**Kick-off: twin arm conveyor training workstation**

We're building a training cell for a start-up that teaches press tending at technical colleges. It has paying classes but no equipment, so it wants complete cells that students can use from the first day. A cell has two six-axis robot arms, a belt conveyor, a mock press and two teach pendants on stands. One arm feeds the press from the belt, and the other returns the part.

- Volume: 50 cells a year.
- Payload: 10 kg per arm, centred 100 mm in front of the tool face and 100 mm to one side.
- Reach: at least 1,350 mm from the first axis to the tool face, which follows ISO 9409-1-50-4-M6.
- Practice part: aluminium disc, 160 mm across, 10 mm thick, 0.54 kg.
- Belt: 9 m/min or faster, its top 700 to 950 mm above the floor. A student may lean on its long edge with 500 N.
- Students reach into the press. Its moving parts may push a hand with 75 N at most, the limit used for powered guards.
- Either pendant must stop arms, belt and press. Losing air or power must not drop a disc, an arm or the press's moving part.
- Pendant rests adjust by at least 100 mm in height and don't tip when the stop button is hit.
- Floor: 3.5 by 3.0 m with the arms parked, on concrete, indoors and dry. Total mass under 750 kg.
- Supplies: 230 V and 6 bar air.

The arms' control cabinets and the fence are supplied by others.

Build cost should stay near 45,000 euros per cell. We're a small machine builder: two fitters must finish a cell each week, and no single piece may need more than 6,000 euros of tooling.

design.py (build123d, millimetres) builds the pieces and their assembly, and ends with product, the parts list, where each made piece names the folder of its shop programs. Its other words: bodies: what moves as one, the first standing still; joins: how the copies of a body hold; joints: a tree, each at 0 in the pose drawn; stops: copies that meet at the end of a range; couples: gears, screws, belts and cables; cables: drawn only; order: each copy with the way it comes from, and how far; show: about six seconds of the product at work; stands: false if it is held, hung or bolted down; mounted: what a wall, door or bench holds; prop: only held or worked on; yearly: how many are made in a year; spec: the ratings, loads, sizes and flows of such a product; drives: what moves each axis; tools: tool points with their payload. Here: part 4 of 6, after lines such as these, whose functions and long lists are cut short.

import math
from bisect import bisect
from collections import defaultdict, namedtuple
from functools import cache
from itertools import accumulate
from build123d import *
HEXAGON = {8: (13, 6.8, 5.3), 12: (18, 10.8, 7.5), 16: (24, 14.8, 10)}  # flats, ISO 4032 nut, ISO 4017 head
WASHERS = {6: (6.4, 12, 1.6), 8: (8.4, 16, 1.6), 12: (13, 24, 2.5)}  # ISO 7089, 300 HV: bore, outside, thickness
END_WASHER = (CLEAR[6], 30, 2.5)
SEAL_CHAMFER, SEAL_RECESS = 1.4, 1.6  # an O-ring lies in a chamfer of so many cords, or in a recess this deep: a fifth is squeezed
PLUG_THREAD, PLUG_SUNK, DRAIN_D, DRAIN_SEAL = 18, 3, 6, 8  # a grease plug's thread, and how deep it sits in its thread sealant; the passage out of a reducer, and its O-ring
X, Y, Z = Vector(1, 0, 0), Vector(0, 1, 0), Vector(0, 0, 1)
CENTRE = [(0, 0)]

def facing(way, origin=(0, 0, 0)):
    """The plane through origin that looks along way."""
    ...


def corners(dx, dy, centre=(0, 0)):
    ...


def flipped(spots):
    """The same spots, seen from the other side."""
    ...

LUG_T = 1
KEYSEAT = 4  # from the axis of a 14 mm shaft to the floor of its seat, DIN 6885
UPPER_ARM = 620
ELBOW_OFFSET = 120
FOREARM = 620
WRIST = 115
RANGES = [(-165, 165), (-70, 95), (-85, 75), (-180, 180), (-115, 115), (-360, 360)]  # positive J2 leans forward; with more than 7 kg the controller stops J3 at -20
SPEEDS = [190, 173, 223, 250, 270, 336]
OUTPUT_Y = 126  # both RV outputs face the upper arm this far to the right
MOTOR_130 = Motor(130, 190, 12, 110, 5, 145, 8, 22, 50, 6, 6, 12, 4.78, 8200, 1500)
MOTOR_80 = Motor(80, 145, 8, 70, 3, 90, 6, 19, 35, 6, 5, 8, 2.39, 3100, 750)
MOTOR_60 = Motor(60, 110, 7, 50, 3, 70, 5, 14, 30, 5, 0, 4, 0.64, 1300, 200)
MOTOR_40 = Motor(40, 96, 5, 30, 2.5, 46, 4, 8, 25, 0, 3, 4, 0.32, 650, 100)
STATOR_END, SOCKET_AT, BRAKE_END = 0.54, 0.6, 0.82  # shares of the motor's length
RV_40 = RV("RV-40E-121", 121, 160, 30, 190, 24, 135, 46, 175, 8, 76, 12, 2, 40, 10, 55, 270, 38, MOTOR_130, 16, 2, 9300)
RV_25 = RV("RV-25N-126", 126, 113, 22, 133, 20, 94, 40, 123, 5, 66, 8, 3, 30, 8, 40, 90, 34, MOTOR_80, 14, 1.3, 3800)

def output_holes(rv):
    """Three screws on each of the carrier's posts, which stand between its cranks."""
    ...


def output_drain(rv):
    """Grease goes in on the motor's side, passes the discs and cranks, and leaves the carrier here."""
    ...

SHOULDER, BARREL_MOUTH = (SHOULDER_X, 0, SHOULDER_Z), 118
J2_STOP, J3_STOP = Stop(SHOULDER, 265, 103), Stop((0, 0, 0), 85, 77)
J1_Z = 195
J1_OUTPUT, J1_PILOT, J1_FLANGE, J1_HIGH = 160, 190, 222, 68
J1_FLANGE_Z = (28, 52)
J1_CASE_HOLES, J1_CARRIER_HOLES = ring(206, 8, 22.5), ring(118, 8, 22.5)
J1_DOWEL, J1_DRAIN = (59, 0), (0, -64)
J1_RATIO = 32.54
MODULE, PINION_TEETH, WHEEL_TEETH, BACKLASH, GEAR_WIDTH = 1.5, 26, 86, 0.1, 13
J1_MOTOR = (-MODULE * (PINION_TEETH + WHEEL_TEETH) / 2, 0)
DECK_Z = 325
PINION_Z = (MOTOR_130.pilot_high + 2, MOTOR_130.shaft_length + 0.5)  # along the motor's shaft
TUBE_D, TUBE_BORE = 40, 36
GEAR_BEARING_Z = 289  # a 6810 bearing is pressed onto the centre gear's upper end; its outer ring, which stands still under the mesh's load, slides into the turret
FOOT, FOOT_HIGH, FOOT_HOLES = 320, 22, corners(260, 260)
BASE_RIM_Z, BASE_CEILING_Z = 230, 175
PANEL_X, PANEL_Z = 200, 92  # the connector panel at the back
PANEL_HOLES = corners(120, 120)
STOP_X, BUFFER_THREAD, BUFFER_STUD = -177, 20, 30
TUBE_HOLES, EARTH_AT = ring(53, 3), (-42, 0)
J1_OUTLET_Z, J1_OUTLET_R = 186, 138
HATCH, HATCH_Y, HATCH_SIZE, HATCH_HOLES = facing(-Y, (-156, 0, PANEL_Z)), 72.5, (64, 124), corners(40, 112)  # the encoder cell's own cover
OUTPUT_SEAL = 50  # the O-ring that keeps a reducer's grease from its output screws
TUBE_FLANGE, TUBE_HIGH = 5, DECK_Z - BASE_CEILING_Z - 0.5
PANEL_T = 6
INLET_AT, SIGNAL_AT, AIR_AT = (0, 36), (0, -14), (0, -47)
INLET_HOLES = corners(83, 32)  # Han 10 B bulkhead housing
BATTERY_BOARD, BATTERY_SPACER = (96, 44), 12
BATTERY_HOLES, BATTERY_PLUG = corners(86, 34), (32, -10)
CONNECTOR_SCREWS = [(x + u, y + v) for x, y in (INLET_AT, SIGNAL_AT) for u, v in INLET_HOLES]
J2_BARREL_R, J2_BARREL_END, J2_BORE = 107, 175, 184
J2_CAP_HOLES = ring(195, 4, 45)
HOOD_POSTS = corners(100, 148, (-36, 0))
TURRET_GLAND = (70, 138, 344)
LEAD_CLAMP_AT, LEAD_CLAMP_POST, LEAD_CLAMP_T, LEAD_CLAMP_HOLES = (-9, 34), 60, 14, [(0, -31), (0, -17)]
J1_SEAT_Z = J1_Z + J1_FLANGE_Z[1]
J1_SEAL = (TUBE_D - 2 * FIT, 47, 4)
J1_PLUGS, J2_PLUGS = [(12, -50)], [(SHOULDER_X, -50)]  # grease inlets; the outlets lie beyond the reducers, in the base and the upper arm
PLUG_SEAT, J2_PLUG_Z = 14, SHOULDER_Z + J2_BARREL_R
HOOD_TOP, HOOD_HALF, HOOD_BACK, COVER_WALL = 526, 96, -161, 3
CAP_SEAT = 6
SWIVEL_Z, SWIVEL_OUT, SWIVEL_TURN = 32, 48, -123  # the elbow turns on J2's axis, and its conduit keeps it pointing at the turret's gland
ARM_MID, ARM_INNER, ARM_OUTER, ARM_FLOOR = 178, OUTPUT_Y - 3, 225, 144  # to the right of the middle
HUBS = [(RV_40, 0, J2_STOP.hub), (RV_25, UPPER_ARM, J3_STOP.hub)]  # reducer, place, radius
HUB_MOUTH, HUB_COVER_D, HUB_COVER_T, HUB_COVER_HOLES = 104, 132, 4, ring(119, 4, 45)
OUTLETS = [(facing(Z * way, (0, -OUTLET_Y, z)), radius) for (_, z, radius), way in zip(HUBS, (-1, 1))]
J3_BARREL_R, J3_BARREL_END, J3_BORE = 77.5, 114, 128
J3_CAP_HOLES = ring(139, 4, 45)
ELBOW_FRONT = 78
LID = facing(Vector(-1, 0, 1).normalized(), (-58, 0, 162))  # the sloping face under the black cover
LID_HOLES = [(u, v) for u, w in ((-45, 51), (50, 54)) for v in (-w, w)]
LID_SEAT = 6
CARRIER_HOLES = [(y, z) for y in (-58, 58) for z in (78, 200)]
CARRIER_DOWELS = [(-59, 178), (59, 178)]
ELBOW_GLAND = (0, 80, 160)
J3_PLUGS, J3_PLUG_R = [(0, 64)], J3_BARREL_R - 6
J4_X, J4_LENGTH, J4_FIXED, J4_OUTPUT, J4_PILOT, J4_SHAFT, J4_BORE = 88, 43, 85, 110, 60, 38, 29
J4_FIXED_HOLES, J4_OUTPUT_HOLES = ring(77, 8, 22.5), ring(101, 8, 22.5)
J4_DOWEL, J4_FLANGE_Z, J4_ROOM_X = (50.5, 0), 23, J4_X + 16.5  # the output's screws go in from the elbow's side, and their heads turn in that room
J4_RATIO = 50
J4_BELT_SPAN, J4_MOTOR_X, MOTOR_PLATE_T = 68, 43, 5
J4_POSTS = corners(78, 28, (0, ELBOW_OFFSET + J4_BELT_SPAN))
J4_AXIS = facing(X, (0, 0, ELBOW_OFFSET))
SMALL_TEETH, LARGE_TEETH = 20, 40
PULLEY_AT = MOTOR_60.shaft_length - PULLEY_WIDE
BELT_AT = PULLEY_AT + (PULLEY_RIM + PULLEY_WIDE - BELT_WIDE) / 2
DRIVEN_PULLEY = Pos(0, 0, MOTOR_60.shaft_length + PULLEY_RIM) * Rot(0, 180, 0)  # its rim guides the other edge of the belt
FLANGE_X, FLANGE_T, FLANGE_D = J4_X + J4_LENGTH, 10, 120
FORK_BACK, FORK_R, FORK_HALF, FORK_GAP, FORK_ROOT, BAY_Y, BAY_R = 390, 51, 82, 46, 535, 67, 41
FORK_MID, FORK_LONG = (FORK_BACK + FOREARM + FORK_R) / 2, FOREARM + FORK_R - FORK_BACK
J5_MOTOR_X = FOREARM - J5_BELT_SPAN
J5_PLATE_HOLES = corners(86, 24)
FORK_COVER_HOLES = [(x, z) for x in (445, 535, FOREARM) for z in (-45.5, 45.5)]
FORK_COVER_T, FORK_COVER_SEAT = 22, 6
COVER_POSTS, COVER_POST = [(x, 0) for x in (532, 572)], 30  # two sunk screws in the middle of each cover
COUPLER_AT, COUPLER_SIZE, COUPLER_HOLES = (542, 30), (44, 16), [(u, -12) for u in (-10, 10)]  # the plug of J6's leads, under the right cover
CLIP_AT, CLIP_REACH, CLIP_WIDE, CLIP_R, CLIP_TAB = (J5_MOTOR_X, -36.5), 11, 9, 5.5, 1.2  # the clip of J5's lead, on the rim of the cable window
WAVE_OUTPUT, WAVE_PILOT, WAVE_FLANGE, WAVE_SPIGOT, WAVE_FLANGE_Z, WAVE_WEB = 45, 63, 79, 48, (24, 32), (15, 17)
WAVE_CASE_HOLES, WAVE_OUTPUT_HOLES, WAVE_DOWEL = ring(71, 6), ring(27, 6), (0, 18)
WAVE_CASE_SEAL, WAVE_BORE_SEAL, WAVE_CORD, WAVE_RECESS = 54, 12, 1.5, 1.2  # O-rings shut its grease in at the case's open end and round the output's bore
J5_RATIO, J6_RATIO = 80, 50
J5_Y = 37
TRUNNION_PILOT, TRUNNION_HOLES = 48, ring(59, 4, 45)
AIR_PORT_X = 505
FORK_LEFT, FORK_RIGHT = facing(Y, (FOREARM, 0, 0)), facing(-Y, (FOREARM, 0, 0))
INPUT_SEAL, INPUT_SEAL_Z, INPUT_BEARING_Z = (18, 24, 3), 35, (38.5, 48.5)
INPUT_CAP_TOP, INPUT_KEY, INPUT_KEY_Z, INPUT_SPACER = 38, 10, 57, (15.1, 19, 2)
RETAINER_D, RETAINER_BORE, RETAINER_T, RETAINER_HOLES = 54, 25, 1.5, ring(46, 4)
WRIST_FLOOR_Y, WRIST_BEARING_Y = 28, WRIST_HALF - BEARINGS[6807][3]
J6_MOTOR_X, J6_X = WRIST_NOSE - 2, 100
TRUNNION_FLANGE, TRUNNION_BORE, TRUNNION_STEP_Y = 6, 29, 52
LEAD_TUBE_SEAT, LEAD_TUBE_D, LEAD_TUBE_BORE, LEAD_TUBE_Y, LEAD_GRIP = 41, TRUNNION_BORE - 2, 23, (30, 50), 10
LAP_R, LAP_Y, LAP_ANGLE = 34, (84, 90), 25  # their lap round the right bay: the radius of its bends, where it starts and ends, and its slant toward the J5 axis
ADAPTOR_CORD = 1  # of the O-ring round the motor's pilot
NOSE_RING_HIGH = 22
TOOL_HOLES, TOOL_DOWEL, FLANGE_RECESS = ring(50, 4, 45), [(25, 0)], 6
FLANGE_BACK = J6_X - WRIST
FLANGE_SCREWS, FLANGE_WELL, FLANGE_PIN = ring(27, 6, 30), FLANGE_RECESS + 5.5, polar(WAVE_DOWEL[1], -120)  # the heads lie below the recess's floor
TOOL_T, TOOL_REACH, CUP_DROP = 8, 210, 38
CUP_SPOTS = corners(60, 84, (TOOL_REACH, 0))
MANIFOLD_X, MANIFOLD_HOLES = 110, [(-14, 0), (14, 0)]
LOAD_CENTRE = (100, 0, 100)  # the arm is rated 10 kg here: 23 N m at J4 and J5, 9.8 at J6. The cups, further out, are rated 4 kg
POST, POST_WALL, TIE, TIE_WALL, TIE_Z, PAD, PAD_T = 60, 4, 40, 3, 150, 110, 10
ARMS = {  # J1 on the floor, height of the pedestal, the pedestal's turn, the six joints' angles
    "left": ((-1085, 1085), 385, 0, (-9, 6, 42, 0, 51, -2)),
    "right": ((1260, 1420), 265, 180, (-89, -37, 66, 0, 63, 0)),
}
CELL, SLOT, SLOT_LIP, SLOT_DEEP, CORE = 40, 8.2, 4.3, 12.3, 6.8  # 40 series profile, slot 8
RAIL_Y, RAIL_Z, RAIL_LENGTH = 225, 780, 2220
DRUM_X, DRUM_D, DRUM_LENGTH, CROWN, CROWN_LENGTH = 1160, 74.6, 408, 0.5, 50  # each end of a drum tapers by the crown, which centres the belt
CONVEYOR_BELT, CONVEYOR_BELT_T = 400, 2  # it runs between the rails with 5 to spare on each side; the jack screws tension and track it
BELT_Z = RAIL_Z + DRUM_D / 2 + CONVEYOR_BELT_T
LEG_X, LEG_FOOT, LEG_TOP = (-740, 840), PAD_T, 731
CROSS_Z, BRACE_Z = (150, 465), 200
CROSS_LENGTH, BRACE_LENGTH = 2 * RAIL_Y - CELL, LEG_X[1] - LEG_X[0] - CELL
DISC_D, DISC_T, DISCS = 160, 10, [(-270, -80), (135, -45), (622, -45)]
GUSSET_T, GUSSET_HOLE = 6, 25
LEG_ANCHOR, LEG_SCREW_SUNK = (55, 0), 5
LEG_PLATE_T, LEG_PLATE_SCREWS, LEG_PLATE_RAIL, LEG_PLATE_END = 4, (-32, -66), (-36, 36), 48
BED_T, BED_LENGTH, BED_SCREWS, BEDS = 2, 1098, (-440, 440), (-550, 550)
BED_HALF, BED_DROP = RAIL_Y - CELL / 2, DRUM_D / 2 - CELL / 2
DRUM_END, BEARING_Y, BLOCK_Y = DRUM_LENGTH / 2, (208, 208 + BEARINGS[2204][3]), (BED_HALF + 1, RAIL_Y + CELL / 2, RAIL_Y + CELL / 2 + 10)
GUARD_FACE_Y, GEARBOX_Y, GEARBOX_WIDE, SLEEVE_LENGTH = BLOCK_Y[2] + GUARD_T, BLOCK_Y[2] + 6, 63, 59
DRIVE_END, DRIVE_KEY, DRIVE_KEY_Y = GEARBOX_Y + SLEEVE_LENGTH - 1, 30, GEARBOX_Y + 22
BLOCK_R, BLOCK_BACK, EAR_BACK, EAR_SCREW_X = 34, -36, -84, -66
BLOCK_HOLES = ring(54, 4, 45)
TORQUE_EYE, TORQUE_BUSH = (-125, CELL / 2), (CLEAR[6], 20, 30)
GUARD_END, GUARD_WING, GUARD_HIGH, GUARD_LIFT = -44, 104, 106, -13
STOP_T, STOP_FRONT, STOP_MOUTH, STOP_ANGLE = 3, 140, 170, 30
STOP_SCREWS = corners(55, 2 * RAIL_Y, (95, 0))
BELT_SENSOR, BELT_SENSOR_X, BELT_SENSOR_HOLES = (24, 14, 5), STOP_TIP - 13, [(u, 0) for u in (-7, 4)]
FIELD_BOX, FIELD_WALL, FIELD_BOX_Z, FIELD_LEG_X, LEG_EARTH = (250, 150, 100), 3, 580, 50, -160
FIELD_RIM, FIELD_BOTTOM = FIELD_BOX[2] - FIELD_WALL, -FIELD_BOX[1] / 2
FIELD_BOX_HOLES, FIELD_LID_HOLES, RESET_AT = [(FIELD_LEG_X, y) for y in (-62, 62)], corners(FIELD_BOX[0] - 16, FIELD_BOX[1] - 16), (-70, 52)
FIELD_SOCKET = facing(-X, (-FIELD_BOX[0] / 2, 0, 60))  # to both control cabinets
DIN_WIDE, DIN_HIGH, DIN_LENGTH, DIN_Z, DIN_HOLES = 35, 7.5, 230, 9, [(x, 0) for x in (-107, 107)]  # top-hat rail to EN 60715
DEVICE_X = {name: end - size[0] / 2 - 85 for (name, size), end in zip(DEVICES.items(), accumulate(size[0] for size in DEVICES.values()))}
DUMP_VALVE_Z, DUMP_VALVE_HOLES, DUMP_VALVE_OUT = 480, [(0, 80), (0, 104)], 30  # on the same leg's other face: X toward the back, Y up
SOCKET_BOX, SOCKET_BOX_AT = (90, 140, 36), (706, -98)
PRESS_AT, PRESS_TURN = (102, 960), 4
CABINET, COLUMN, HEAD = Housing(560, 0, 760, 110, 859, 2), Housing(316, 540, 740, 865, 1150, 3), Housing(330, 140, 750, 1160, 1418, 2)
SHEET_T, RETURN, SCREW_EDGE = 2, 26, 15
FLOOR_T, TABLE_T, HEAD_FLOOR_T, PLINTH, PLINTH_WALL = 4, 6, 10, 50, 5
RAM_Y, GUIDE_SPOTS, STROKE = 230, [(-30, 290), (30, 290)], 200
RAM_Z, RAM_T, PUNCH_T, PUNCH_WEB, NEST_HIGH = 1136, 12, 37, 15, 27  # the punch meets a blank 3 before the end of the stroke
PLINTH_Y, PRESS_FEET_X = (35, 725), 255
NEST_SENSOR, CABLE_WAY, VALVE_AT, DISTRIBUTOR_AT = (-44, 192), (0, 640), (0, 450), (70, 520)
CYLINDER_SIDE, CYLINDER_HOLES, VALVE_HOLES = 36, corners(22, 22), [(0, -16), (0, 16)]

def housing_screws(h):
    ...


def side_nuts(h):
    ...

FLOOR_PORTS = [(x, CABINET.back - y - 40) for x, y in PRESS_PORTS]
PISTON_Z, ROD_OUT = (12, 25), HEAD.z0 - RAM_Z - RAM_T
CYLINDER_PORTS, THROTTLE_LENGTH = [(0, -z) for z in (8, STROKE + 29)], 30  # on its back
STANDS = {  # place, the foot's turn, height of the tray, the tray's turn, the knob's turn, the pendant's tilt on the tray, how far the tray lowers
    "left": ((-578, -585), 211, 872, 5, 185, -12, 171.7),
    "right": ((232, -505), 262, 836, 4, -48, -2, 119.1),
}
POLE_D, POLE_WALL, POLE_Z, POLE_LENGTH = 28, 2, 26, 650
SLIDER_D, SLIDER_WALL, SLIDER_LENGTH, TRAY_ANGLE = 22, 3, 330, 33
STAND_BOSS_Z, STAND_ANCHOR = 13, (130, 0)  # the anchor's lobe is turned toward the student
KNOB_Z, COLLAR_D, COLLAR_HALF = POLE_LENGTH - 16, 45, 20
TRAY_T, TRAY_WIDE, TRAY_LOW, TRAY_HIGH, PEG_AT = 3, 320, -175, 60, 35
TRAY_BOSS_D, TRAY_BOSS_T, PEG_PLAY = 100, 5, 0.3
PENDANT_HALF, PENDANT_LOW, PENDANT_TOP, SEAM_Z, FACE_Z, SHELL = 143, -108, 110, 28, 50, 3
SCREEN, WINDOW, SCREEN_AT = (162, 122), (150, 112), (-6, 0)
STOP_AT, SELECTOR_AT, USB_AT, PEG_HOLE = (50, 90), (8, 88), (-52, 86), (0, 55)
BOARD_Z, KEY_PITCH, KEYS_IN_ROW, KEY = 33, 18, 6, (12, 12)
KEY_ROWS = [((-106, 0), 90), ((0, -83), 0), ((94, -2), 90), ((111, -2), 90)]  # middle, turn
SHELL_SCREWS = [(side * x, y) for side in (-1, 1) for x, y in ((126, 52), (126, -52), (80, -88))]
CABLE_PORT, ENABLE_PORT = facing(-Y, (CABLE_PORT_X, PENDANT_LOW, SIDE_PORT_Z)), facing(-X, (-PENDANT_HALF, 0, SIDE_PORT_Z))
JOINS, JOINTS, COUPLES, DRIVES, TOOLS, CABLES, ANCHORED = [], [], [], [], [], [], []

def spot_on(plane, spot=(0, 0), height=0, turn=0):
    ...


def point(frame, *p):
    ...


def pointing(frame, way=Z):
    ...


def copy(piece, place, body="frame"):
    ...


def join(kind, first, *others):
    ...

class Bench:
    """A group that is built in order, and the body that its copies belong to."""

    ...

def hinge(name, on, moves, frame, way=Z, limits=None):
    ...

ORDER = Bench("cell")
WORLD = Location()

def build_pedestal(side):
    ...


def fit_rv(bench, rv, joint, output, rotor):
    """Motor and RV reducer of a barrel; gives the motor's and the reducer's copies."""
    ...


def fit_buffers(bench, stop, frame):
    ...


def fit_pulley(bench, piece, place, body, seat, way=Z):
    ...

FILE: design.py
def build_arm(side):
    (x, y), high, _, q = ARMS[side]
    base = Pos(x, y, high) * Rot(0, 0, -90)
    turret = base * Rot(0, 0, q[0])
    shoulder = turret * Pos(SHOULDER)
    upper = shoulder * Rot(0, q[1], 0)
    elbow = upper * Pos(0, 0, UPPER_ARM) * Rot(0, q[2], 0)
    roll = elbow * Pos(0, 0, ELBOW_OFFSET)
    fore = roll * Rot(q[3], 0, 0)
    wrist = fore * Pos(FOREARM, 0, 0) * Rot(0, q[4], 0)
    flange = wrist * Pos(WRIST, 0, 0) * Rot(0, 90, 0) * Rot(0, 0, 180 + q[5])
    T, U, E, F, W, G = (f"{side} {link}" for link in ("turret", "upper arm", "elbow", "forearm", "wrist", "flange"))
    J = [f"{side} J{k}" for k in range(1, 7)]
    R = [f"{j} rotor" for j in J]
    for k, (on, moves, frame, way) in enumerate((("frame", T, turret, Z), (T, U, upper, Y), (U, E, elbow, Y), (E, F, fore, X), (F, W, wrist, Y), (W, G, flange, Z))):
        hinge(J[k], on, moves, frame, way, [end - q[k] for end in RANGES[k]])
    gear = lambda follows, drive, ratio, *between: COUPLES.append({"follows": follows, "drive": drive, "ratio": ratio, "between": list(between), "unit": True})
    motors = []

    # J1: reducer, base and motor go onto the turret
    arm = Bench(f"{side} arm", T)
    housing = arm.put("Turret", turret)
    centre_gear, at_j1 = f"{J[0]} centre gear", turret * Pos(0, 0, J1_Z)
    unit = Bench(f"{J[0]} reducer", T)
    j1 = [copy("RV-50C case", at_j1, T), copy("RV-50C carrier", base * Pos(0, 0, J1_Z)), copy("RV-50C centre gear", at_j1, centre_gear)]
    unit.step(j1)
    join("press", j1[2], unit.bearing(6810, turret * Pos(0, 0, GEAR_BEARING_Z), centre_gear, T)[0])  # the gear stands on a mandrel through the carrier's bore
    unit.diamond_pin(10, j1[1], base * spot_on(facing(-Z), height=-J1_Z), J1_DOWEL, "frame")
    unit.put(f"O-ring {J1_PILOT}", turret * Pos(0, 0, J1_SEAT_Z + 1), Z)
    arm.fit(unit, [0, 0, -1], 120)
    arm.screws("cap", 8, 40, at_j1, facing(-Z), J1_CASE_HOLES, -J1_FLANGE_Z[0])
    join("press", arm.put("Tube seal", turret * Pos(0, 0, DECK_Z - J1_SEAL[2]), Z, 260), housing)
    foot = Bench(f"{side} base")
    foot.put("Base", base)
    foot.put("Stop buffer", base * Pos(STOP_X, 0, BASE_RIM_Z), Z)
    for bore, spot in ((OUTPUT_SEAL, (0, 0)), (DRAIN_SEAL, J1_DRAIN)):
        foot.put(f"O-ring {bore}", base * Pos(*spot, J1_Z - SEAL_RECESS / 2), Z)
    foot.screws("set", 10, 12, base, facing(-Y), [(0, J1_OUTLET_Z)], J1_OUTLET_R - PLUG_SUNK, travel=50)
    arm.fit(foot, [0, 0, -1], 100)
    arm.screws("cap", 10, 35, base, facing(-Z), J1_CARRIER_HOLES, -BASE_CEILING_Z, "frame", 220)
    arm.put(f"O-ring {TUBE_D}", base * Pos(0, 0, BASE_CEILING_Z + SEAL_RECESS / 2), -Z, 200, "frame")
    arm.put("Cable tube", base * Pos(0, 0, BASE_CEILING_Z), -Z, 340, "frame")
    earth = base * spot_on(facing(-Z), EARTH_AT, -BASE_CEILING_Z, 180)
    arm.put("Earth lug", earth, Z, 200, "frame")
    arm.screws("cap", 6, 10, earth, Plane.XY, CENTRE, LUG_T, "frame", 200)
    arm.screws("cap", 4, 12, base, facing(-Z), flipped(TUBE_HOLES), TUBE_FLANGE - BASE_CEILING_Z, "frame", 200)
    back = base * spot_on(facing(-X, (0, 0, PANEL_Z)), height=PANEL_X, turn=180)
    inlet = Bench(f"{side} connector panel")
    inlet.put("Connector panel", back)
    for piece, at in (("Connector", INLET_AT), ("Signal connector", SIGNAL_AT)):
        inlet.put(piece, back * Pos(*at, PANEL_T), Z)
    inlet.screws("cap", 4, 10, back, Plane.XY, CONNECTOR_SCREWS, PANEL_T + 4)
    inlet.put("Air fitting", back * Pos(*AIR_AT, PANEL_T), Z)
    inlet.put("Ejector", back * Pos(*AIR_AT), -Z)
    arm.fit(inlet, pointing(back), 110)
    arm.screws("button", 5, 12, back, Plane.XY, PANEL_HOLES, PANEL_T, "frame")
    at_hatch = base * spot_on(HATCH, height=HATCH_Y)
    hatch, inside = Bench(f"{side} battery cover"), at_hatch * spot_on(facing(-Z), turn=90)
    hatch.put("Battery cover", at_hatch)
    hatch.many("Board spacer", [inside * Pos(*s) for s in BATTERY_HOLES])
    hatch.put("Battery board", inside * Pos(0, 0, BATTERY_SPACER), Z)
    hatch.screws("cap", 3, 8, inside, Plane.XY, BATTERY_HOLES, BATTERY_SPACER + 1.6)
    arm.fit(hatch, pointing(at_hatch), 130)
    arm.screws("button", 4, 12, at_hatch, Plane.XY, HATCH_HOLES, PANEL_T, "frame", 100)
    at_clamp = turret * Pos(*LEAD_CLAMP_AT, DECK_Z + LEAD_CLAMP_POST)
    arm.put("Clamp post", turret * Pos(*LEAD_CLAMP_AT, DECK_Z), Z, 280)
    arm.put("Lead clamp", at_clamp, Z, 220)
    arm.screws("cap", 5, 25, at_clamp, Plane.XY, CENTRE, LEAD_CLAMP_T, travel=220)
    at_motor = turret * spot_on(facing(-Z), J1_MOTOR, -DECK_Z)
    drive = Bench(f"{J[0]} motor", T)
    motors.append(drive.motor(MOTOR_130, at_motor, R[0]))
    drive.put(f"O-ring {MOTOR_130.pilot}", at_motor * Pos(0, 0, 1), Z)
    pinion = drive.put("J1 pinion", at_motor, Z, 60, R[0])
    turn = at_motor * Pos(0, 0, PINION_Z[1])
    drive.put("End washer", turn, Z, 20, R[0])
    drive.screws("cap", 6, 16, turn, Plane.XY, CENTRE, END_WASHER[2], R[0])
    arm.fit(drive, [0, 0, 1], 300)
    arm.motor_screws(MOTOR_130, at_motor, 25, 260)
    arm.screws("set", 10, 12, turret, Plane.XY, J1_PLUGS, DECK_Z, travel=260)
    hinge(centre_gear, T, centre_gear, turret)
    hinge(R[0], T, R[0], at_motor, -Z)
    gear(centre_gear, J[0], -J1_RATIO, j1[2], j1[1])
    COUPLES.append({"follows": R[0], "drive": centre_gear, "ratio": -WHEEL_TEETH / PINION_TEETH, "between": [pinion, j1[2]]})

    # J2 and the upper arm
    motor, j2 = fit_rv(arm, RV_40, shoulder, (U, upper), R[1])
    motors.append(motor)
    gear(R[1], J[1], RV_40.ratio, j2[2], j2[1])
    arm.screws("set", 10, 12, turret, Plane.XY, J2_PLUGS, J2_PLUG_Z)
    fit_buffers(arm, J2_STOP, turret)
    arm.put("Conduit gland", turret * spot_on(facing(-Y), TURRET_GLAND[::2], TURRET_GLAND[1]), Z)
    link = Bench(f"{side} upper arm", U)
    link.put("Upper arm", upper)
    for (rv, z, _), (outlet, radius) in zip(HUBS, OUTLETS):
        for bore, spot in ((OUTPUT_SEAL, (0, 0)), (DRAIN_SEAL, output_drain(rv))):
            link.put(f"O-ring {bore}", upper * spot_on(facing(-Y, (0, 0, z)), spot, OUTPUT_Y + SEAL_RECESS / 2), -Z)
        link.screws("set", 10, 12, upper, outlet, CENTRE, radius - PLUG_SUNK)
    arm.fit(link, pointing(upper, -Y), 80)
    arm.washed_screws(12, 35, upper, facing(-Y), output_holes(RV_40), ARM_FLOOR, U, 130)

    # the elbow with its J3 drive
    head = Bench(f"{side} elbow", E)
    housing = head.put("Elbow housing", elbow)
    at_dowel = elbow * spot_on(facing(X), CARRIER_DOWELS[0], ELBOW_FRONT)
    head.dowel(6, housing, at_dowel)
    head.diamond_pin(6, housing, at_dowel, (math.dist(*CARRIER_DOWELS), 0))
    motor, j3 = fit_rv(head, RV_25, elbow, (U, upper * Pos(0, 0, UPPER_ARM)), R[2])
    motors.append(motor)
    gear(R[2], J[2], -RV_25.ratio, j3[2], j3[1])
    head.screws("set", 10, 12, elbow, facing(-Z), J3_PLUGS, J3_PLUG_R)
    head.put("Conduit gland", elbow * spot_on(facing(-Y), ELBOW_GLAND[::2], ELBOW_GLAND[1]), Z)
    fit_buffers(head, J3_STOP, elbow)
    arm.fit(head, pointing(elbow, Y), 80)
    arm.washed_screws(8, 30, upper, facing(-Y, (0, 0, UPPER_ARM)), output_holes(RV_25), ARM_FLOOR, U, 130)

    # forearm and wrist
    j5_input, at_j5, at_output = f"{J[4]} input", fore * spot_on(FORK_LEFT, height=J5_Y), wrist * spot_on(facing(Y), height=J5_Y)
    hand = Bench(f"{side} forearm", F)
    hand.put("Forearm", fore)
    pinned = Bench(f"{side} wrist body", W)
    knuckle = pinned.put("Wrist body", wrist)
    pinned.diamond_pin(3, knuckle, at_output, WAVE_DOWEL)
    hand.fit(pinned, pointing(fore, X), 130)
    hand.put(f"O-ring {WAVE_BORE_SEAL}", at_output * Pos(0, 0, -WAVE_RECESS / 2), Z, 80, W)
    unit = Bench(f"{J[4]} reducer", F)
    cap = unit.put("Input cap", at_j5)
    seal = unit.put("Input seal", at_j5 * Pos(0, 0, INPUT_SEAL_Z), -Z)
    inner, outer = unit.bearing(3902, at_j5 * Pos(0, 0, INPUT_BEARING_Z[0]), j5_input, F)
    at_input, at_case_seal = at_j5 * Rot(0, 0, 90), Pos(0, 0, WAVE_FLANGE_Z[1] + WAVE_RECESS / 2)
    join("press", unit.put("Input shaft", at_input, -Z, 60, j5_input), inner)
    join("press", cap, outer, seal)
    unit.put("Bearing retainer", at_j5 * Pos(0, 0, INPUT_BEARING_Z[1]), Z, 30)
    unit.screws("button", 3, 8, at_j5, Plane.XY, RETAINER_HOLES, INPUT_BEARING_Z[1] + RETAINER_T)
    unit.put("Input spacer", at_j5 * Pos(0, 0, INPUT_BEARING_Z[1]), Z, 30, j5_input)
    unit.put(f"O-ring {WAVE_CASE_SEAL}", at_j5 * at_case_seal, -Z)
    j5 = [copy("J5 reducer case", at_j5, F), copy("J5 reducer output", at_output, W), copy("J5 wave generator", at_input, j5_input)]
    unit.step(j5, pointing(at_j5, -Z), 50)
    unit.screws("cap", 3, 8, at_j5, facing(-Z), CENTRE, -WAVE_WEB[0], j5_input, 40)
    unit.put("Input key", at_input * spot_on(facing(Y), (0, -INPUT_KEY_Z), KEYSEAT), Z, 50, j5_input)
    driven = fit_pulley(unit, "Small pulley", at_j5 * Pos(0, 0, BAY_Y - J5_Y) * DRIVEN_PULLEY, j5_input, 6, -Z)
    hand.fit(unit, pointing(fore, Y), 80)
    hand.screws("cap", 4, 25, at_j5, Plane.XY, WAVE_CASE_HOLES, INPUT_CAP_TOP)
    hand.screws("cap", 5, 16, wrist, facing(-Y), WAVE_OUTPUT_HOLES, -WRIST_FLOOR_Y, W, 140)
    at_plate = fore * spot_on(facing(Y), (J5_MOTOR_X, 0), BAY_Y)
    drive = Bench(f"{J[4]} motor", F)
    drive.put("J5 motor plate", at_plate)
    motors.append(drive.motor(MOTOR_60, at_plate, R[4], -Z))
    drive.motor_screws(MOTOR_60, at_plate, 12)
    small = fit_pulley(drive, "Small pulley", at_plate * Pos(0, 0, PULLEY_AT), R[4], MOTOR_60.shaft / 2)
    hand.fit(drive, pointing(fore, Y), 150)
    belt = hand.wind("J5 belt", at_plate * Pos(0, 0, BELT_AT))
    hand.screws("cap", 4, 14, at_plate, Plane.XY, J5_PLATE_HOLES, MOTOR_PLATE_T)
    hinge(j5_input, F, j5_input, at_j5)
    hinge(R[4], F, R[4], at_plate)
    gear(j5_input, J[4], -J5_RATIO, j5[2], j5[1])
    COUPLES.append({"follows": R[4], "drive": j5_input, "between": [small, driven], "belt": belt})

    # J6 goes into the wrist body as a cartridge
    at_motor, at_j6 = wrist * spot_on(facing(X), height=J6_MOTOR_X), wrist * spot_on(facing(-X), height=-J6_X)
    drive = Bench(f"{J[5]} drive", W)
    drive.put("J6 adaptor", at_motor)
    drive.put(f"O-ring {MOTOR_40.pilot}", at_motor * Pos(0, 0, ADAPTOR_CORD / 2), -Z)
    motors.append(drive.motor(MOTOR_40, at_motor * Rot(0, 0, 180), R[5], -Z))
    drive.motor_screws(MOTOR_40, at_motor, 10)
    drive.put(f"O-ring {WAVE_CASE_SEAL}", at_j6 * at_case_seal, -Z)
    j6 = [copy("J6 reducer case", at_j6, W), copy("J6 reducer output", flange * Pos(0, 0, FLANGE_BACK) * Rot(180, 0, 0) * Rot(0, 0, 30), G), copy("J6 wave generator", at_j6 * Rot(0, 0, 180), R[5])]
    drive.step(j6, pointing(wrist, X), 50)
    drive.screws("cap", 3, 8, at_j6, facing(-Z), CENTRE, -WAVE_WEB[0], R[5], 40)
    hand.fit(drive, pointing(wrist, X), 150)
    at_nose = wrist * spot_on(facing(X), height=J6_X - WAVE_FLANGE_Z[0])
    hand.put("Nose ring", at_nose, Z, 40, W)
    hand.screws("cap", 4, 50, at_nose, Plane.XY, WAVE_CASE_HOLES, NOSE_RING_HIGH, W)
    end = Bench(f"{side} tool flange", G)
    tool_flange = end.put("Tool flange", flange)
    end.diamond_pin(3, tool_flange, flange * spot_on(facing(-Z), height=-FLANGE_BACK), flipped([FLANGE_PIN])[0])
    end.put(f"O-ring {WAVE_BORE_SEAL}", flange * Pos(0, 0, FLANGE_BACK + WAVE_RECESS / 2), -Z)
    hand.fit(end, pointing(flange), 30)
    hand.screws("cap", 5, 12, flange, Plane.XY, FLANGE_SCREWS, -FLANGE_WELL, G, 40)
    hinge(R[5], W, R[5], at_motor)
    gear(R[5], J[5], -J6_RATIO, j6[2], j6[1])

    # J6 is plugged in through the open bearing seat; then tube, grommet, bearing and trunnion go over its leads.
    # Tube and bearing slide in by hand on a medium-strength retaining compound, so that no press works against the J5 reducer's bearing
    at_trunnion, at_coupler = fore * FORK_RIGHT.location, fore * spot_on(facing(-Y), COUPLER_AT, BAY_Y)
    lead_tube = hand.put("Lead tube", at_trunnion, Z, 70, W)
    join("press", lead_tube, hand.put("Wrist grommet", at_trunnion * Pos(0, 0, LEAD_TUBE_Y[1]) * Rot(0, 0, -LAP_ANGLE), Z, body=W))
    join("glue", knuckle, lead_tube, hand.bearing(6807, at_trunnion * Pos(0, 0, WRIST_BEARING_Y), F, W)[1])
    hand.put("Trunnion", at_trunnion, Z)
    hand.screws("cap", 4, 16, at_trunnion, Plane.XY, TRUNNION_HOLES, BAY_Y + TRUNNION_FLANGE)
    hand.put("Lead coupler", at_coupler, Z)
    hand.screws("cap", 3, 8, at_coupler, Plane.XY, COUPLER_HOLES, 2)
    hand.put("Lead clip", fore * spot_on(facing(-Y), CLIP_AT, BAY_Y), Z)
    hand.screws("cap", 3, 8, fore, facing(-Y), [CLIP_AT], BAY_Y + CLIP_TAB)
    hand.put("Air fitting", fore * spot_on(facing(-Z), (AIR_PORT_X, 0), FORK_R), Z)

    # the J4 reducer is screwed to the forearm from behind; its carrier and motor follow, and the whole slides into the elbow
    j4_input, at_j4, at_output = f"{J[3]} input", elbow * spot_on(J4_AXIS, height=J4_X), fore * spot_on(facing(X), height=J4_X)
    hand.put("Guide tube", fore * spot_on(facing(X), height=FLANGE_X + 4), -Z, 30)
    unit = Bench(f"{J[3]} reducer", E)
    j4 = [copy("J4 circular spline", at_j4, E), copy("J4 output", at_output, F), copy("J4 wave generator", at_j4, j4_input)]
    unit.step(j4)
    unit.diamond_pin(6, j4[1], at_output * Pos(0, 0, J4_LENGTH), J4_DOWEL, F)
    hand.fit(unit, pointing(fore, -X), 100)
    hand.screws("cap", 5, 30, at_output, facing(-Z), J4_OUTPUT_HOLES, -J4_FLANGE_Z, travel=100)
    carrier = Bench(f"{J[3]} carrier", E)
    carrier.fit(hand)
    carrier.put("J4 carrier", elbow, -X, 100)
    carrier.screws("cap", 4, 20, at_j4, facing(-Z), J4_FIXED_HOLES, J4_X - ELBOW_FRONT, travel=60)
    large = fit_pulley(carrier, "Large pulley", at_j4 * Pos(0, 0, J4_MOTOR_X - J4_X) * DRIVEN_PULLEY, j4_input, J4_SHAFT / 2 - 1)
    carrier.many("Motor spacer", [elbow * spot_on(facing(-X), s, -ELBOW_FRONT) for s in flipped(J4_POSTS)])
    at_plate = elbow * spot_on(facing(X), (0, ELBOW_OFFSET + J4_BELT_SPAN), J4_MOTOR_X)
    drive = Bench(f"{J[3]} motor", E)
    drive.put("J4 motor plate", at_plate)
    motors.insert(3, drive.motor(MOTOR_60, at_plate * Rot(0, 0, 180), R[3], -Z))
    drive.motor_screws(MOTOR_60, at_plate, 12)
    small = fit_pulley(drive, "Small pulley", at_plate * Rot(0, 0, 180) * Pos(0, 0, PULLEY_AT), R[3], MOTOR_60.shaft / 2)
    carrier.fit(drive, pointing(elbow, Z), 100)
    belt = carrier.wind("J4 belt", at_j4 * Pos(0, 0, J4_MOTOR_X + BELT_AT - J4_X) * Rot(0, 0, 90))
    carrier.screws("cap", 4, 12, at_plate, facing(-Z), corners(78, 28), 0)
    arm.fit(carrier, pointing(elbow, X), 200)
    arm.screws("cap", 6, 22, elbow, facing(X), CARRIER_HOLES, J4_X, E, 50)
    hinge(j4_input, E, j4_input, roll, X)
    hinge(R[3], E, R[3], at_plate)
    gear(j4_input, J[3], -J4_RATIO, j4[2], j4[1])
    COUPLES.append({"follows": R[3], "drive": j4_input, "between": [small, large], "belt": belt})

    # covers
    arm.many("Hood post", [turret * Pos(*s, DECK_Z) for s in HOOD_POSTS], Z, 280)
    hood = copy("Hood", turret, T)
    arm.step([hood], [0, 0, 1], 280)
    arm.screws("button", 5, 16, turret, Plane.XY, HOOD_POSTS, HOOD_TOP)
    for piece, place, spots, on in (("J2 cap", shoulder * spot_on(facing(Y), height=J2_BARREL_END), J2_CAP_HOLES, T), ("J3 cap", elbow * spot_on(facing(Y), height=J3_BARREL_END), J3_CAP_HOLES, E)):
        arm.put(piece, place, Z, 60, on)
        arm.screws("cap", 4, 14, place, Plane.XY, spots, CAP_SEAT, on, 70)
    arm.step([copy("Elbow cover", elbow * LID.location, E)], pointing(elbow, LID.z_dir), 100)
    arm.screws("cap", 4, 14, elbow, LID, LID_HOLES, LID_SEAT, E, 70)
    for z in (0, UPPER_ARM):
        place = upper * spot_on(facing(-Y, (0, 0, z)), height=ARM_OUTER)
        cover = Bench(f"{side} hub cover {z}", U)
        cover.put("Hub cover", place)
        if z:
            cover.put("Conduit gland", place * Pos(0, 0, HUB_COVER_T), Z, 40)
        else:  # the swivel lies on J2's axis: its conduit keeps the elbow with the turret while the arm turns under it
            cover.unit([("Conduit swivel", U), ("Swivel elbow", T)], place * Pos(0, 0, HUB_COVER_T) * Rot(0, 0, SWIVEL_TURN + q[1]), Z, 40)
        cover.put("Nut M32x1.5", place * Pos(0, 0, -6), -Z, 40)
        arm.fit(cover, pointing(place), 40)
        arm.screws("button", 4, 12, place, Plane.XY, HUB_COVER_HOLES, HUB_COVER_T, U)
    for piece, way in (("Belt cover", Y), ("Cable cover", -Y)):
        arm.many("Cover post", [fore * spot_on(facing(way), s, BAY_Y) for s in COVER_POSTS], body=F)
        arm.put(piece, fore * spot_on(facing(way), (FORK_MID, 0), FORK_HALF), Z, 40, F)
        arm.screws("cap", 3, 12, fore, facing(way), COVER_POSTS, BAY_Y + COVER_POST + 4, F)
        arm.screws("cap", 3, 12, fore, facing(way), FORK_COVER_HOLES, FORK_HALF + FORK_COVER_SEAT, F)

    # vacuum tool
    tool = Bench(f"{side} tool", G)
    bar = tool.put("Tool bar", flange)
    join("press", bar, tool.put("Dowel", flange * Pos(*TOOL_DOWEL[0], -6), -Z))
    tool.many("Suction cup", [flange * Pos(*s, TOOL_T) for s in CUP_SPOTS])
    tool.many("Nut M8", [flange * spot_on(facing(-Z), s) for s in CUP_SPOTS])
    at_manifold = flange * spot_on(facing(-Z), (MANIFOLD_X, 0))
    tool.put("Manifold", at_manifold, Z)
    tool.screws("cap", 3, 20, at_manifold, Plane.XY, MANIFOLD_HOLES, 15)
    arm.fit(tool, pointing(flange), 30)
    arm.screws("cap", 6, 16, flange, Plane.XY, TOOL_HOLES, TOOL_T, G)
    TOOLS.append({"on": tool_flange, "at": point(flange, *LOAD_CENTRE), "payload_kg": 10})

    ORDER.fit(arm, [0, 0, 1], 100)
    ORDER.screws("bolt", 16, 40, base, Plane.XY, FOOT_HOLES, FOOT_HIGH, aside=250)
    # Ratings: the motor's torque through the gearing at 80% (RV) or 75% (strain wave), or the reducer's own rating if that is less.
    ratios = [J1_RATIO * WHEEL_TEETH / PINION_TEETH, RV_40.ratio, RV_25.ratio, J4_RATIO * LARGE_TEETH / SMALL_TEETH, J5_RATIO, J6_RATIO]
    limits = [(490, 1225), (412, 1029), (245, 612), (51, 127), (29, 56), (21, 44)]
    for k, m in enumerate((MOTOR_130, MOTOR_130, MOTOR_80, MOTOR_60, MOTOR_60, MOTOR_40)):
        torque = m.torque * ratios[k] * (0.8 if k < 3 else 0.75)
        DRIVES.append({"joint": J[k], "by": motors[k][:2], "rated": min(int(torque), limits[k][0]), "peak": min(int(3 * torque), limits[k][1]), "speed": SPEEDS[k], "brake": True})
    return dict(base=base, turret=turret, shoulder=shoulder, upper=upper, elbow=elbow, fore=fore, wrist=wrist, flange=flange, earth=earth, battery=inside * Pos(0, 0, BATTERY_SPACER), bodies=(T, U, E, F, W, G))


FIELD = Plane((LEG_X[1] - CELL / 2, RAIL_Y + FIELD_LEG_X, FIELD_BOX_Z), x_dir=-Y, z_dir=-X).location
DUMP_VALVE = facing(X, (LEG_X[1] + CELL / 2, RAIL_Y, DUMP_VALVE_Z)).location


def fill_field_box(bench):
    """Done when the conveyor stands in its place, as the cell is wired."""
    at_socket = FIELD * FIELD_SOCKET.location
    rail = bench.put("DIN rail", FIELD * Pos(0, 0, DIN_Z), Z, 110)
    bench.screws("button", 4, 8, FIELD, Plane.XY, DIN_HOLES, DIN_Z + 1, travel=110)
    join("snap", rail, *(bench.put(name, FIELD * Pos(x, 0, DIN_Z + DIN_HIGH), Z, 110) for name, x in DEVICE_X.items()))
    bench.put("Signal connector", at_socket, Z)
    bench.screws("cap", 4, 10, at_socket, Plane.XY, INLET_HOLES, 4)
    lid = Bench("field box lid")
    lid.put("Field box lid", FIELD * Pos(0, 0, FIELD_RIM))
    lid.put("Reset button", FIELD * Pos(*RESET_AT, FIELD_BOX[2]), Z)
    lid.put("Nut M22x1", FIELD * Pos(*RESET_AT, FIELD_RIM - 4), -Z)
    bench.fit(lid, pointing(FIELD), 60)
    bench.screws("button", 4, 12, FIELD, Plane.XY, FIELD_LID_HOLES, FIELD_BOX[2])

def build_conveyor():
    bench = Bench("conveyor")
    outer, under = BLOCK_Y[1], RAIL_Z - CELL

    def nuts(group, places, way, travel):
        group.step([copy("Slot nut", place) for place in places], list(way), travel)

    def on_face(way, at, along):
        return Plane(at, x_dir=along, z_dir=way).location

    def fasten(group, places, length, height, kind="cap", outward=0):
        for place in places:
            group.screws(kind, 6, length, place, Plane.XY, CENTRE, height, travel=length + 25, aside=outward and [0, math.copysign(outward, place.position.Y), 0])

    # the top: rails with their slot nuts, on both sides of the bed
    bench.many("Slider bed", [Plane((x, 0, RAIL_Z + DRUM_D / 2), x_dir=Y, z_dir=X).location for x in BEDS], Y)
    leg_places, block_places, stop_places = [], [], []
    torque_arm = on_face(Y, (-DRUM_X - TORQUE_EYE[0], outer, RAIL_Z + TORQUE_EYE[1]), X)
    for s in (-1, 1):
        rail = Bench(f"{'front' if s < 0 else 'back'} rail")
        rail.put("Rail", Plane((-RAIL_LENGTH / 2, s * RAIL_Y, RAIL_Z), x_dir=Y, z_dir=X).location)
        bed = [on_face(Y * -s, (x + u, s * BED_HALF, RAIL_Z + CELL / 2), X) for x in BEDS for u in BED_SCREWS]
        legs = [on_face(-Z, (x + u, s * RAIL_Y, under), X) for x in LEG_X for u in LEG_PLATE_RAIL]
        blocks = [on_face(Y * s, (e * (DRUM_X + EAR_SCREW_X), s * outer, RAIL_Z + z), X) for e in (-1, 1) for z in (-CELL / 2, CELL / 2)]
        stop = [on_face(Z, (x - DRUM_X, y, RAIL_Z + CELL), X) for x, y in STOP_SCREWS if y * s > 0]
        nuts(rail, bed + legs + blocks + stop + [torque_arm] * (s > 0), X, RAIL_LENGTH + 20)
        for e, z in corners(2, CELL):
            jack, end = Bench(f"jack screw {s} {e:g} {z:g}"), facing(X * e, (0, s * RAIL_Y, RAIL_Z + z))
            jack.screws("bolt", 8, 30, WORLD, end, CENTRE, DRUM_X + BLOCK_BACK - HEXAGON[8][2])
            jack.put("Nut M8", spot_on(end, height=RAIL_LENGTH / 2), -Z, 30)
            rail.fit(jack, [e, 0, 0], 40)
        bench.fit(rail, [0, s, 0], 60)
        fasten(bench, bed, 12, BED_T, "button")
        leg_places += legs
        block_places += blocks
        stop_places += stop

    # drums, each with its two bearing blocks
    shells = []
    for e, name in ((-1, "drive drum"), (1, "idler drum")):
        drum = Bench(name, name)
        centre = Vector(e * DRUM_X, 0, RAIL_Z)
        shells.append(drum.put("Drum shell", Plane(centre - Y * DRUM_END, x_dir=X, z_dir=Y).location))
        ends = [Plane(centre, x_dir=X * e, z_dir=Y * s).location for s in (-1, 1)]
        stubs = [drum.put("Drive stub" if (e, s) == (-1, 1) else "Drum stub", end, Z) for s, end in zip((-1, 1), ends)]
        join("weld", shells[-1], *stubs)
        for end, stub in zip(ends, stubs):
            join("press", drum.bearing(2204, end * Pos(0, 0, BEARING_Y[0]), name, "frame", 130)[0], stub)
            drum.put("Bearing block", end, Z, 130, "frame")
        bench.fit(drum, [e, 0, 0], 120)
        hinge(name, "frame", name, Pos(centre), Y)
    fasten(bench, [place for place in block_places if place.position.X > 0], 20, BLOCK_Y[2] - outer)
    belt = bench.wind("Conveyor belt", Plane((-DRUM_X, -CONVEYOR_BELT / 2, RAIL_Z), x_dir=X, z_dir=Y).location)
    COUPLES.append({"follows": "idler drum", "drive": "drive drum", "between": shells, "belt": belt})

    # the stand: two leg frames and two long braces
    stand = Bench("conveyor stand")
    gussets, anchors = [], []
    for e, x in zip((1, -1), LEG_X):
        frame = Bench(f"{'left' if e > 0 else 'right'} leg frame")
        for s in (-1, 1):
            leg = Bench(f"leg {x} {s}")
            leg.put("Leg", Pos(x, s * RAIL_Y, LEG_FOOT))
            face = x + e * CELL / 2
            brace = [on_face(X * e, (face, s * RAIL_Y, BRACE_Z + v * (CELL / 2 + GUSSET_HOLE)), Z) for v in (-1, 1)]
            top = [on_face(Y * s, (x, s * outer, under + v), Z) for v in LEG_PLATE_SCREWS]
            spots = [(FIELD, v) for v in (*FIELD_BOX_HOLES, (FIELD_LEG_X, LEG_EARTH))] + [(DUMP_VALVE, v) for v in DUMP_VALVE_HOLES]
            lugs = [on * Pos(*v) * Rot(0, 0, 90) for on, v in spots if (e, s) == (-1, 1)]
            nuts(leg, brace + top + lugs, Z, 650)
            if lugs:
                leg.put("Field box", FIELD, Z)
                leg.screws("button", 6, 12, FIELD, Plane.XY, FIELD_BOX_HOLES, FIELD_WALL, travel=120)
                earth = lugs[2]
                leg.put("Earth lug", earth, Z)
                fasten(leg, [earth], 10, LUG_T)
                leg.put("Dump valve", DUMP_VALVE, Z)
                fasten(leg, lugs[3:], 14, 4)
            leg.put("Leg plate", Plane((x, s * outer, under), x_dir=Y * s, z_dir=X * s).location, X)
            fasten(leg, top, 14, LEG_PLATE_T)
            at_foot = Pos(x, s * RAIL_Y) * Rot(0, 0, 90 if s > 0 else 0 if x > 0 else 180)  # the anchors lie clear of the braces, so that a drill can come from above
            leg.put("Conveyor foot", at_foot, -Z, 40)
            leg.screws("button", 8, 25, at_foot, facing(-Z), CENTRE, -LEG_SCREW_SUNK)
            anchors.append(at_foot * Pos(*LEG_ANCHOR, PAD_T))
            if s > 0:
                frame.many("Cross brace", [Plane((x, -CROSS_LENGTH / 2, z), x_dir=X, z_dir=Y).location for z in CROSS_Z])
            frame.fit(leg, *(([0, 1, 0], 40) if s > 0 else ()))
            gussets += [(Plane((face, s * RAIL_Y, BRACE_Z + v * CELL / 2), x_dir=X * e, z_dir=Z * v).location, place) for v, place in zip((-1, 1), brace)]
        for s in (-1, 1):
            frame.screws("button", 8, 60, WORLD, facing(Y * s), [(x, -s * z) for z in CROSS_Z], outer)
        stand.fit(frame, *(([1, 0, 0], 60) if e < 0 else ()))
        if e > 0:
            for s in (-1, 1):
                brace = Bench(f"{'front' if s < 0 else 'back'} brace")
                brace.put("Long brace", Plane((x + CELL / 2, s * RAIL_Y, BRACE_Z), x_dir=Y, z_dir=X).location)
                nuts(brace, [on_face(Z * v, (u, s * RAIL_Y, BRACE_Z + v * CELL / 2), X) for v in (-1, 1) for u in (x + CELL / 2 + GUSSET_HOLE, LEG_X[1] - CELL / 2 - GUSSET_HOLE)], X, BRACE_LENGTH)
                stand.fit(brace, [1, 0, 0], 60)
    for place, on_leg in gussets:
        stand.put("Corner bracket", place, (X + Z).normalized(), 40)
        fasten(stand, [place * Pos(GUSSET_HOLE, 0, 0), on_leg], 16, GUSSET_T, outward=100)
    bench.fit(stand, [0, 0, -1], 60)
    for place in leg_places:
        x, y, _ = place.position
        bench.screws("cap", 6, 14, place, Plane.XY, CENTRE, LEG_PLATE_T, travel=30, aside=[math.copysign(160, x - LEG_X[x > 0]), math.copysign(100, y), 0])

    # the drive end
    guard = copy("End guard", Pos(-DRUM_X, 0, RAIL_Z + GUARD_LIFT))
    bench.steps.append({"put": [guard], "from": [-1, 0, 0], "travel": 170})
    fasten(bench, [place for place in block_places if place.position.X < 0], 20, GUARD_FACE_Y - outer)
    for s in (-1, 1):
        bench.screws("button", 5, 12, Pos(-DRUM_X, 0, RAIL_Z), facing(Y * s), BLOCK_HOLES, GUARD_FACE_Y)
    shaft = Plane((-DRUM_X, 0, RAIL_Z), x_dir=-X, z_dir=Y).location
    bench.put("Key", shaft * spot_on(facing(X), (0, DRIVE_KEY_Y), KEYSEAT), Z, 20, "drive drum")
    drive, shaft_end = Bench("belt drive"), shaft * Pos(0, 0, GEARBOX_Y + SLEEVE_LENGTH)
    gearmotor = drive.unit([("Gearmotor", "frame"), ("Gearmotor output", "drive drum")], shaft * Pos(0, 0, GEARBOX_Y))
    join("press", gearmotor[0], drive.put("Torque bush", torque_arm, -Z))
    bench.fit(drive, [0, 1, 0], 90)
    fasten(bench, [torque_arm], 40, TORQUE_BUSH[2])
    bench.put("End washer", shaft_end, Z, 60, "drive drum")
    bench.screws("cap", 6, 16, shaft_end, Plane.XY, CENTRE, END_WASHER[2], "drive drum", 70)
    DRIVES.append({"joint": "drive drum", "by": gearmotor, "rated": 11, "peak": 20, "speed": 270, "brake": False})
    bench.many("Washer M6", stop_places)
    at_stop = Pos(-DRUM_X, 0, RAIL_Z + CELL + WASHERS[6][2])
    stop, eye = Bench("disc stop"), at_stop * Pos(BELT_SENSOR_X, 0, STOP_T)
    stop.put("Disc stop", at_stop)
    stop.put("Belt sensor", eye, Z)
    stop.screws("cap", 3, 8, eye, Plane.XY, BELT_SENSOR_HOLES, BELT_SENSOR[2])
    bench.fit(stop, [0, 0, 1], 40)
    fasten(bench, stop_places, 16, WASHERS[6][2] + STOP_T, "button")
    ORDER.fit(bench, [0, -1, 0], 400)
    ANCHORED.extend(ORDER.many("Floor anchor", anchors, Z, 100))
    fill_field_box(ORDER)
    socket_box = Pos(*SOCKET_BOX_AT) * Rot(0, 0, -12)
    ORDER.put("Socket box", socket_box, -Y, 300)
    for disc in ORDER.many("Disc", [Pos(*s, BELT_Z) for s in DISCS]):
        join("rests", disc, belt)
    return dict(gearmotor=shaft * Pos(0, 0, GEARBOX_Y), eye=eye, earth=earth, socket_box=socket_box)


def build_press():
    frame = Pos(*PRESS_AT) * Rot(0, 0, PRESS_TURN)
    bench = Bench("press")
    below = bottom = bench.put("Cabinet floor", frame * Pos(0, 0, CABINET.z0 - FLOOR_T))
    plinth_z = CABINET.z0 - FLOOR_T - PLINTH
    plinths = bench.many("Plinth", [frame * Plane((-CABINET.width / 2, y, plinth_z + PLINTH / 2), x_dir=Y, z_dir=X).location for y in PLINTH_Y], -Y)
    join("weld", below, *plinths)
    for plinth, y in zip(plinths, PLINTH_Y):
        join("weld", plinth, *bench.many("Weld nut", [frame * Pos(x, y, plinth_z - 10) for x in (-PRESS_FEET_X, PRESS_FEET_X)], -Z))
    plates = []
    for h, name, lid in ((CABINET, "Cabinet", "Table"), (COLUMN, "Column", "Head floor"), (HEAD, "Head", "Head roof")):
        middle = frame * Pos(0, (h.front + h.back) / 2, (h.z0 + h.z1) / 2)
        sides = []
        for turn in (0, 180):
            wall, place = Bench(f"{name} side {turn}"), middle * Rot(0, 0, turn) * Pos(-h.width / 2, 0, 0)
            sides.append(wall.put(f"{name} side", place))
            for way in (Y, -Y):
                join("press", sides[-1], *wall.many("Clinch nut", [place * spot_on(facing(way), s, 2 * SHEET_T - (h.back - h.front) / 2) for s in side_nuts(h)], Z, 20))
            bench.fit(wall, [0, 0, 1], 60)
        above = bench.put(lid, frame * Pos(0, 0, h.z1), Z)
        join("weld", below, *sides)
        join("weld", above, *sides)
        below = above
        plates.append(above)
    for k, s in enumerate((x, y) for x in (-PRESS_FEET_X, PRESS_FEET_X) for y in PLINTH_Y):
        foot = Bench(f"press foot {k + 1}")
        foot.put("Levelling foot", frame * Pos(*s))
        foot.put("Nut M12", frame * Pos(*s, plinth_z - 10 - HEXAGON[12][1]), Z)
        bench.fit(foot, [0, 0, -1], 50)
    table, floor = frame * Pos(0, 0, COLUMN.z0), frame * Pos(0, 0, HEAD.z0)
    bench.put("Sensor", table * Pos(*NEST_SENSOR), Z)
    bench.put("Nut M12x1", table * Pos(*NEST_SENSOR, -TABLE_T - 4), -Z)
    bench.put("Cable gland", frame * spot_on(facing(-Z, (*FLOOR_PORTS[0], CABINET.z0 - FLOOR_T))), Z, 30)
    bench.put("Nut M16x1.5", frame * Pos(*FLOOR_PORTS[0], CABINET.z0), Z, 30)
    join("press", bottom, bench.put("Air grommet", frame * Pos(*FLOOR_PORTS[1], CABINET.z0), Z, 30))
    join("press", plates[1], *bench.many("Guide bush", [floor * Pos(*s) for s in GUIDE_SPOTS]))
    at_cylinder = floor * Pos(0, RAM_Y)
    cylinder = [copy("Cylinder", at_cylinder), copy("Piston", at_cylinder, "ram")]
    bench.steps.append({"put": cylinder, "path": [[0, 0, ROD_OUT + 1], pointing(frame, -Y * 200)]})
    bench.screws("cap", 5, 20, at_cylinder, facing(-Z), CYLINDER_HOLES, HEAD_FLOOR_T)
    bench.many("Throttle", [at_cylinder * spot_on(facing(Y), s, CYLINDER_SIDE / 2) for s in CYLINDER_PORTS], Z, 520)
    bench.put("Valve", floor * Pos(*VALVE_AT), Z)
    bench.screws("cap", 4, 30, floor * Pos(*VALVE_AT), Plane.XY, VALVE_HOLES, 22, travel=55, aside=pointing(frame, Y * 400))
    at_distributor = floor * Pos(*DISTRIBUTOR_AT) * Rot(0, 0, 90)
    bench.put("Air distributor", at_distributor, Z)
    bench.screws("cap", 3, 20, at_distributor, Plane.XY, MANIFOLD_HOLES, 15, aside=pointing(frame, Y * 400))
    ram = frame * Pos(0, 0, RAM_Z)
    bench.many("Guide rod", [ram * Pos(*s, RAM_T) for s in GUIDE_SPOTS], Z, 300, "ram")
    bench.put("Ram plate", ram, -Z, 40, "ram")
    bench.screws("cap", 6, 25, ram, facing(-Z), flipped(GUIDE_SPOTS), 0, "ram")
    bench.put("Punch", ram * Pos(0, RAM_Y, -PUNCH_T), -Z, 40, "ram")
    bench.screws("cap", 6, 40, ram, facing(-Z), [(0, -RAM_Y)], PUNCH_WEB, "ram", 67, aside=pointing(frame, -Y * 400))
    bench.put("Nest", table * Pos(0, RAM_Y), Z, 40)
    bench.put("Nest washer", table * Pos(0, RAM_Y, -TABLE_T - 3), -Z, 40)
    bench.screws("cap", 8, 20, table, facing(-Z), [(0, -RAM_Y)], TABLE_T + 3)
    for h, name in ((CABINET, "Cabinet"), (COLUMN, "Column"), (HEAD, "Head")):
        for way, y in ((-Y, h.front + SHEET_T), (Y, h.back - SHEET_T)):
            place = frame * facing(way, (0, y, (h.z0 + h.z1) / 2)).location
            bench.put(f"{name} panel", place, Z, 40)
            bench.screws("button", 4, 8, place, Plane.XY, housing_screws(h), SHEET_T)
    ORDER.fit(bench, [0, 0, 1], 100)
    JOINTS.append({"name": "ram", "type": "slide", "on": "frame", "moves": "ram", "at": point(at_cylinder, 0, 0, 0), "axis": [0, 0, -1], "range": [0, STROKE]})
    # Up at 3 bar: 70 N, of which the ram's weight takes 28. Down at 1 bar: 31 N, which with that weight stays under the 75 N that may meet a hand.
    DRIVES.append({"joint": "ram", "by": cylinder, "rated": 70, "peak": 70, "speed": 250, "brake": False})
    return dict(frame=frame, cylinder=cylinder)


def build_stand(side):
    (x, y), foot_turn, high, tray_turn, knob_turn, tilt, drop = STANDS[side]
    bench = Bench(f"{side} stand")
    at_pole = Pos(x, y, POLE_Z) * Rot(0, 0, knob_turn)
    pole = bench.put("Pole", at_pole)
    join("weld", pole, bench.put("Pole collar", at_pole * Pos(0, 0, KNOB_Z), Z))
    join("weld", pole, bench.put("Tube insert", at_pole, -Z))
    at_foot = Pos(x, y) * Rot(0, 0, foot_turn)
    bench.put("Stand foot", at_foot, -Z)
    bench.screws("cap", 10, 35, Pos(x, y), facing(-Z), CENTRE, -STAND_BOSS_Z)
    top = Bench(f"{side} tray", f"{side} tray")
    tube_top = high - TRAY_BOSS_T / math.cos(math.radians(TRAY_ANGLE))
    face = Pos(x, y, high) * Rot(0, 0, tray_turn) * Rot(TRAY_ANGLE, 0, 0)
    tube = top.put("Tray tube", Pos(x, y, tube_top) * Rot(0, 0, tray_turn))
    boss = top.put("Tray boss", face * Pos(0, 0, -TRAY_BOSS_T), Z)
    tray = top.put("Tray", face, Z)
    join("weld", boss, tube, tray)
    peg = top.screws("cap", 8, 16, face, Plane.XY, [(0, PEG_AT)], TRAY_T)[0]
    top.put("Nut M8", face * spot_on(facing(-Z, (0, PEG_AT, -TRAY_BOSS_T))), Z, 20)
    bench.fit(top, [0, 0, 1], 220)
    knob = bench.put("Knob", at_pole * spot_on(facing(X), (0, KNOB_Z), SLIDER_D / 2), Z, 30)
    pole_top = POLE_Z + KNOB_Z + COLLAR_HALF
    JOINTS.append({"name": f"{side} tray", "type": "slide", "on": "frame", "moves": top.body, "at": [x, y, pole_top], "axis": [0, 0, 1],
                   "range": [-drop, pole_top + SLIDER_LENGTH - tube_top], "comes_out": True, "holds_by": [knob, tube]})
    ORDER.fit(bench, [0, 0, 1], 60)
    ANCHORED.append(ORDER.put("Floor anchor", at_foot * Pos(*STAND_ANCHOR, PAD_T), Z, 100))

    # the pendant hangs on the tray's peg
    frame = face * Pos(0, PEG_AT - PEG_PLAY, TRAY_T) * Rot(0, 0, tilt) * Pos(-PEG_HOLE[0], -PEG_HOLE[1])
    pendant = Bench(f"{side} pendant", top.body)
    front = pendant.put("Pendant front", frame)
    at_screen = frame * Pos(*SCREEN_AT, FACE_Z - SHELL)
    screen = pendant.put("Screen", at_screen, -Z)
    join("glue", screen, front, pendant.put("Screen bezel", at_screen, Z))
    join("glue", front, pendant.put("USB port", frame * Pos(*USB_AT, FACE_Z), Z))
    for piece, nut, at in (("Stop button", "Nut M22x1", STOP_AT), ("Selector", "Nut M16x1", SELECTOR_AT)):
        pendant.put(piece, frame * Pos(*at, FACE_Z), Z)
        pendant.put(nut, frame * Pos(*at, FACE_Z - SHELL - 4), -Z)
    for k, (at, turn) in enumerate(KEY_ROWS):
        pendant.put("Function keys" if k == 0 else "Jog keys", frame * Pos(*at) * Rot(0, 0, turn), -Z)
    pendant.put("Key board", frame * Pos(0, 0, BOARD_Z), -Z)
    shell = Bench(f"{side} pendant back", top.body)
    back = shell.put("Pendant back", frame)
    for piece, nut, port in (("Pendant gland", "Nut M16x1.5", CABLE_PORT), ("Enabling switch", "Nut M12x1", ENABLE_PORT)):
        shell.put(piece, frame * port.location, Z)
        shell.put(nut, frame * port.location * Pos(0, 0, -SHELL - 4), -Z, 30)
    pendant.fit(shell, pointing(frame, -Z), 60)
    pendant.many("Tapping screw", [frame * spot_on(facing(-Z), s, 3 - BOARD_Z) for s in flipped(SHELL_SCREWS)])
    ORDER.fit(pendant, pointing(frame), 40)
    join("rests", back, tray, peg)
    return frame


for hand_side in ARMS:
    build_pedestal(hand_side)
ARM_FRAMES = {side: build_arm(side) for side in ARMS}
PRESS = build_press()
CONVEYOR = build_conveyor()
PENDANTS = {side: build_stand(side) for side in STANDS}


# ================================================================ CABLES AND TUBES
LEAD, SIGNAL, AIR, CONDUIT, ORANGE = "black rubber", "dark grey plastic", "white plastic", "#1a1a1a plastic", "#c9705c plastic"
RISERS, HARNESS_R = [(-10.3, 2.3), (-2.3, 10.3), (4.6, -4.6)], 6.9  # where the J1 lead, the J2 lead and the arm harness lie in the J1 tube
COIL_R, COIL_PITCH, COILS = 22, 10, 3  # the spiral in the tool's vacuum tube pays out a turn of J6 and the swing of J5


def socket(m):
    """How far a motor's socket stands from its axis, and behind its flange."""
    return m.size / 2 + m.socket, SOCKET_AT * m.length
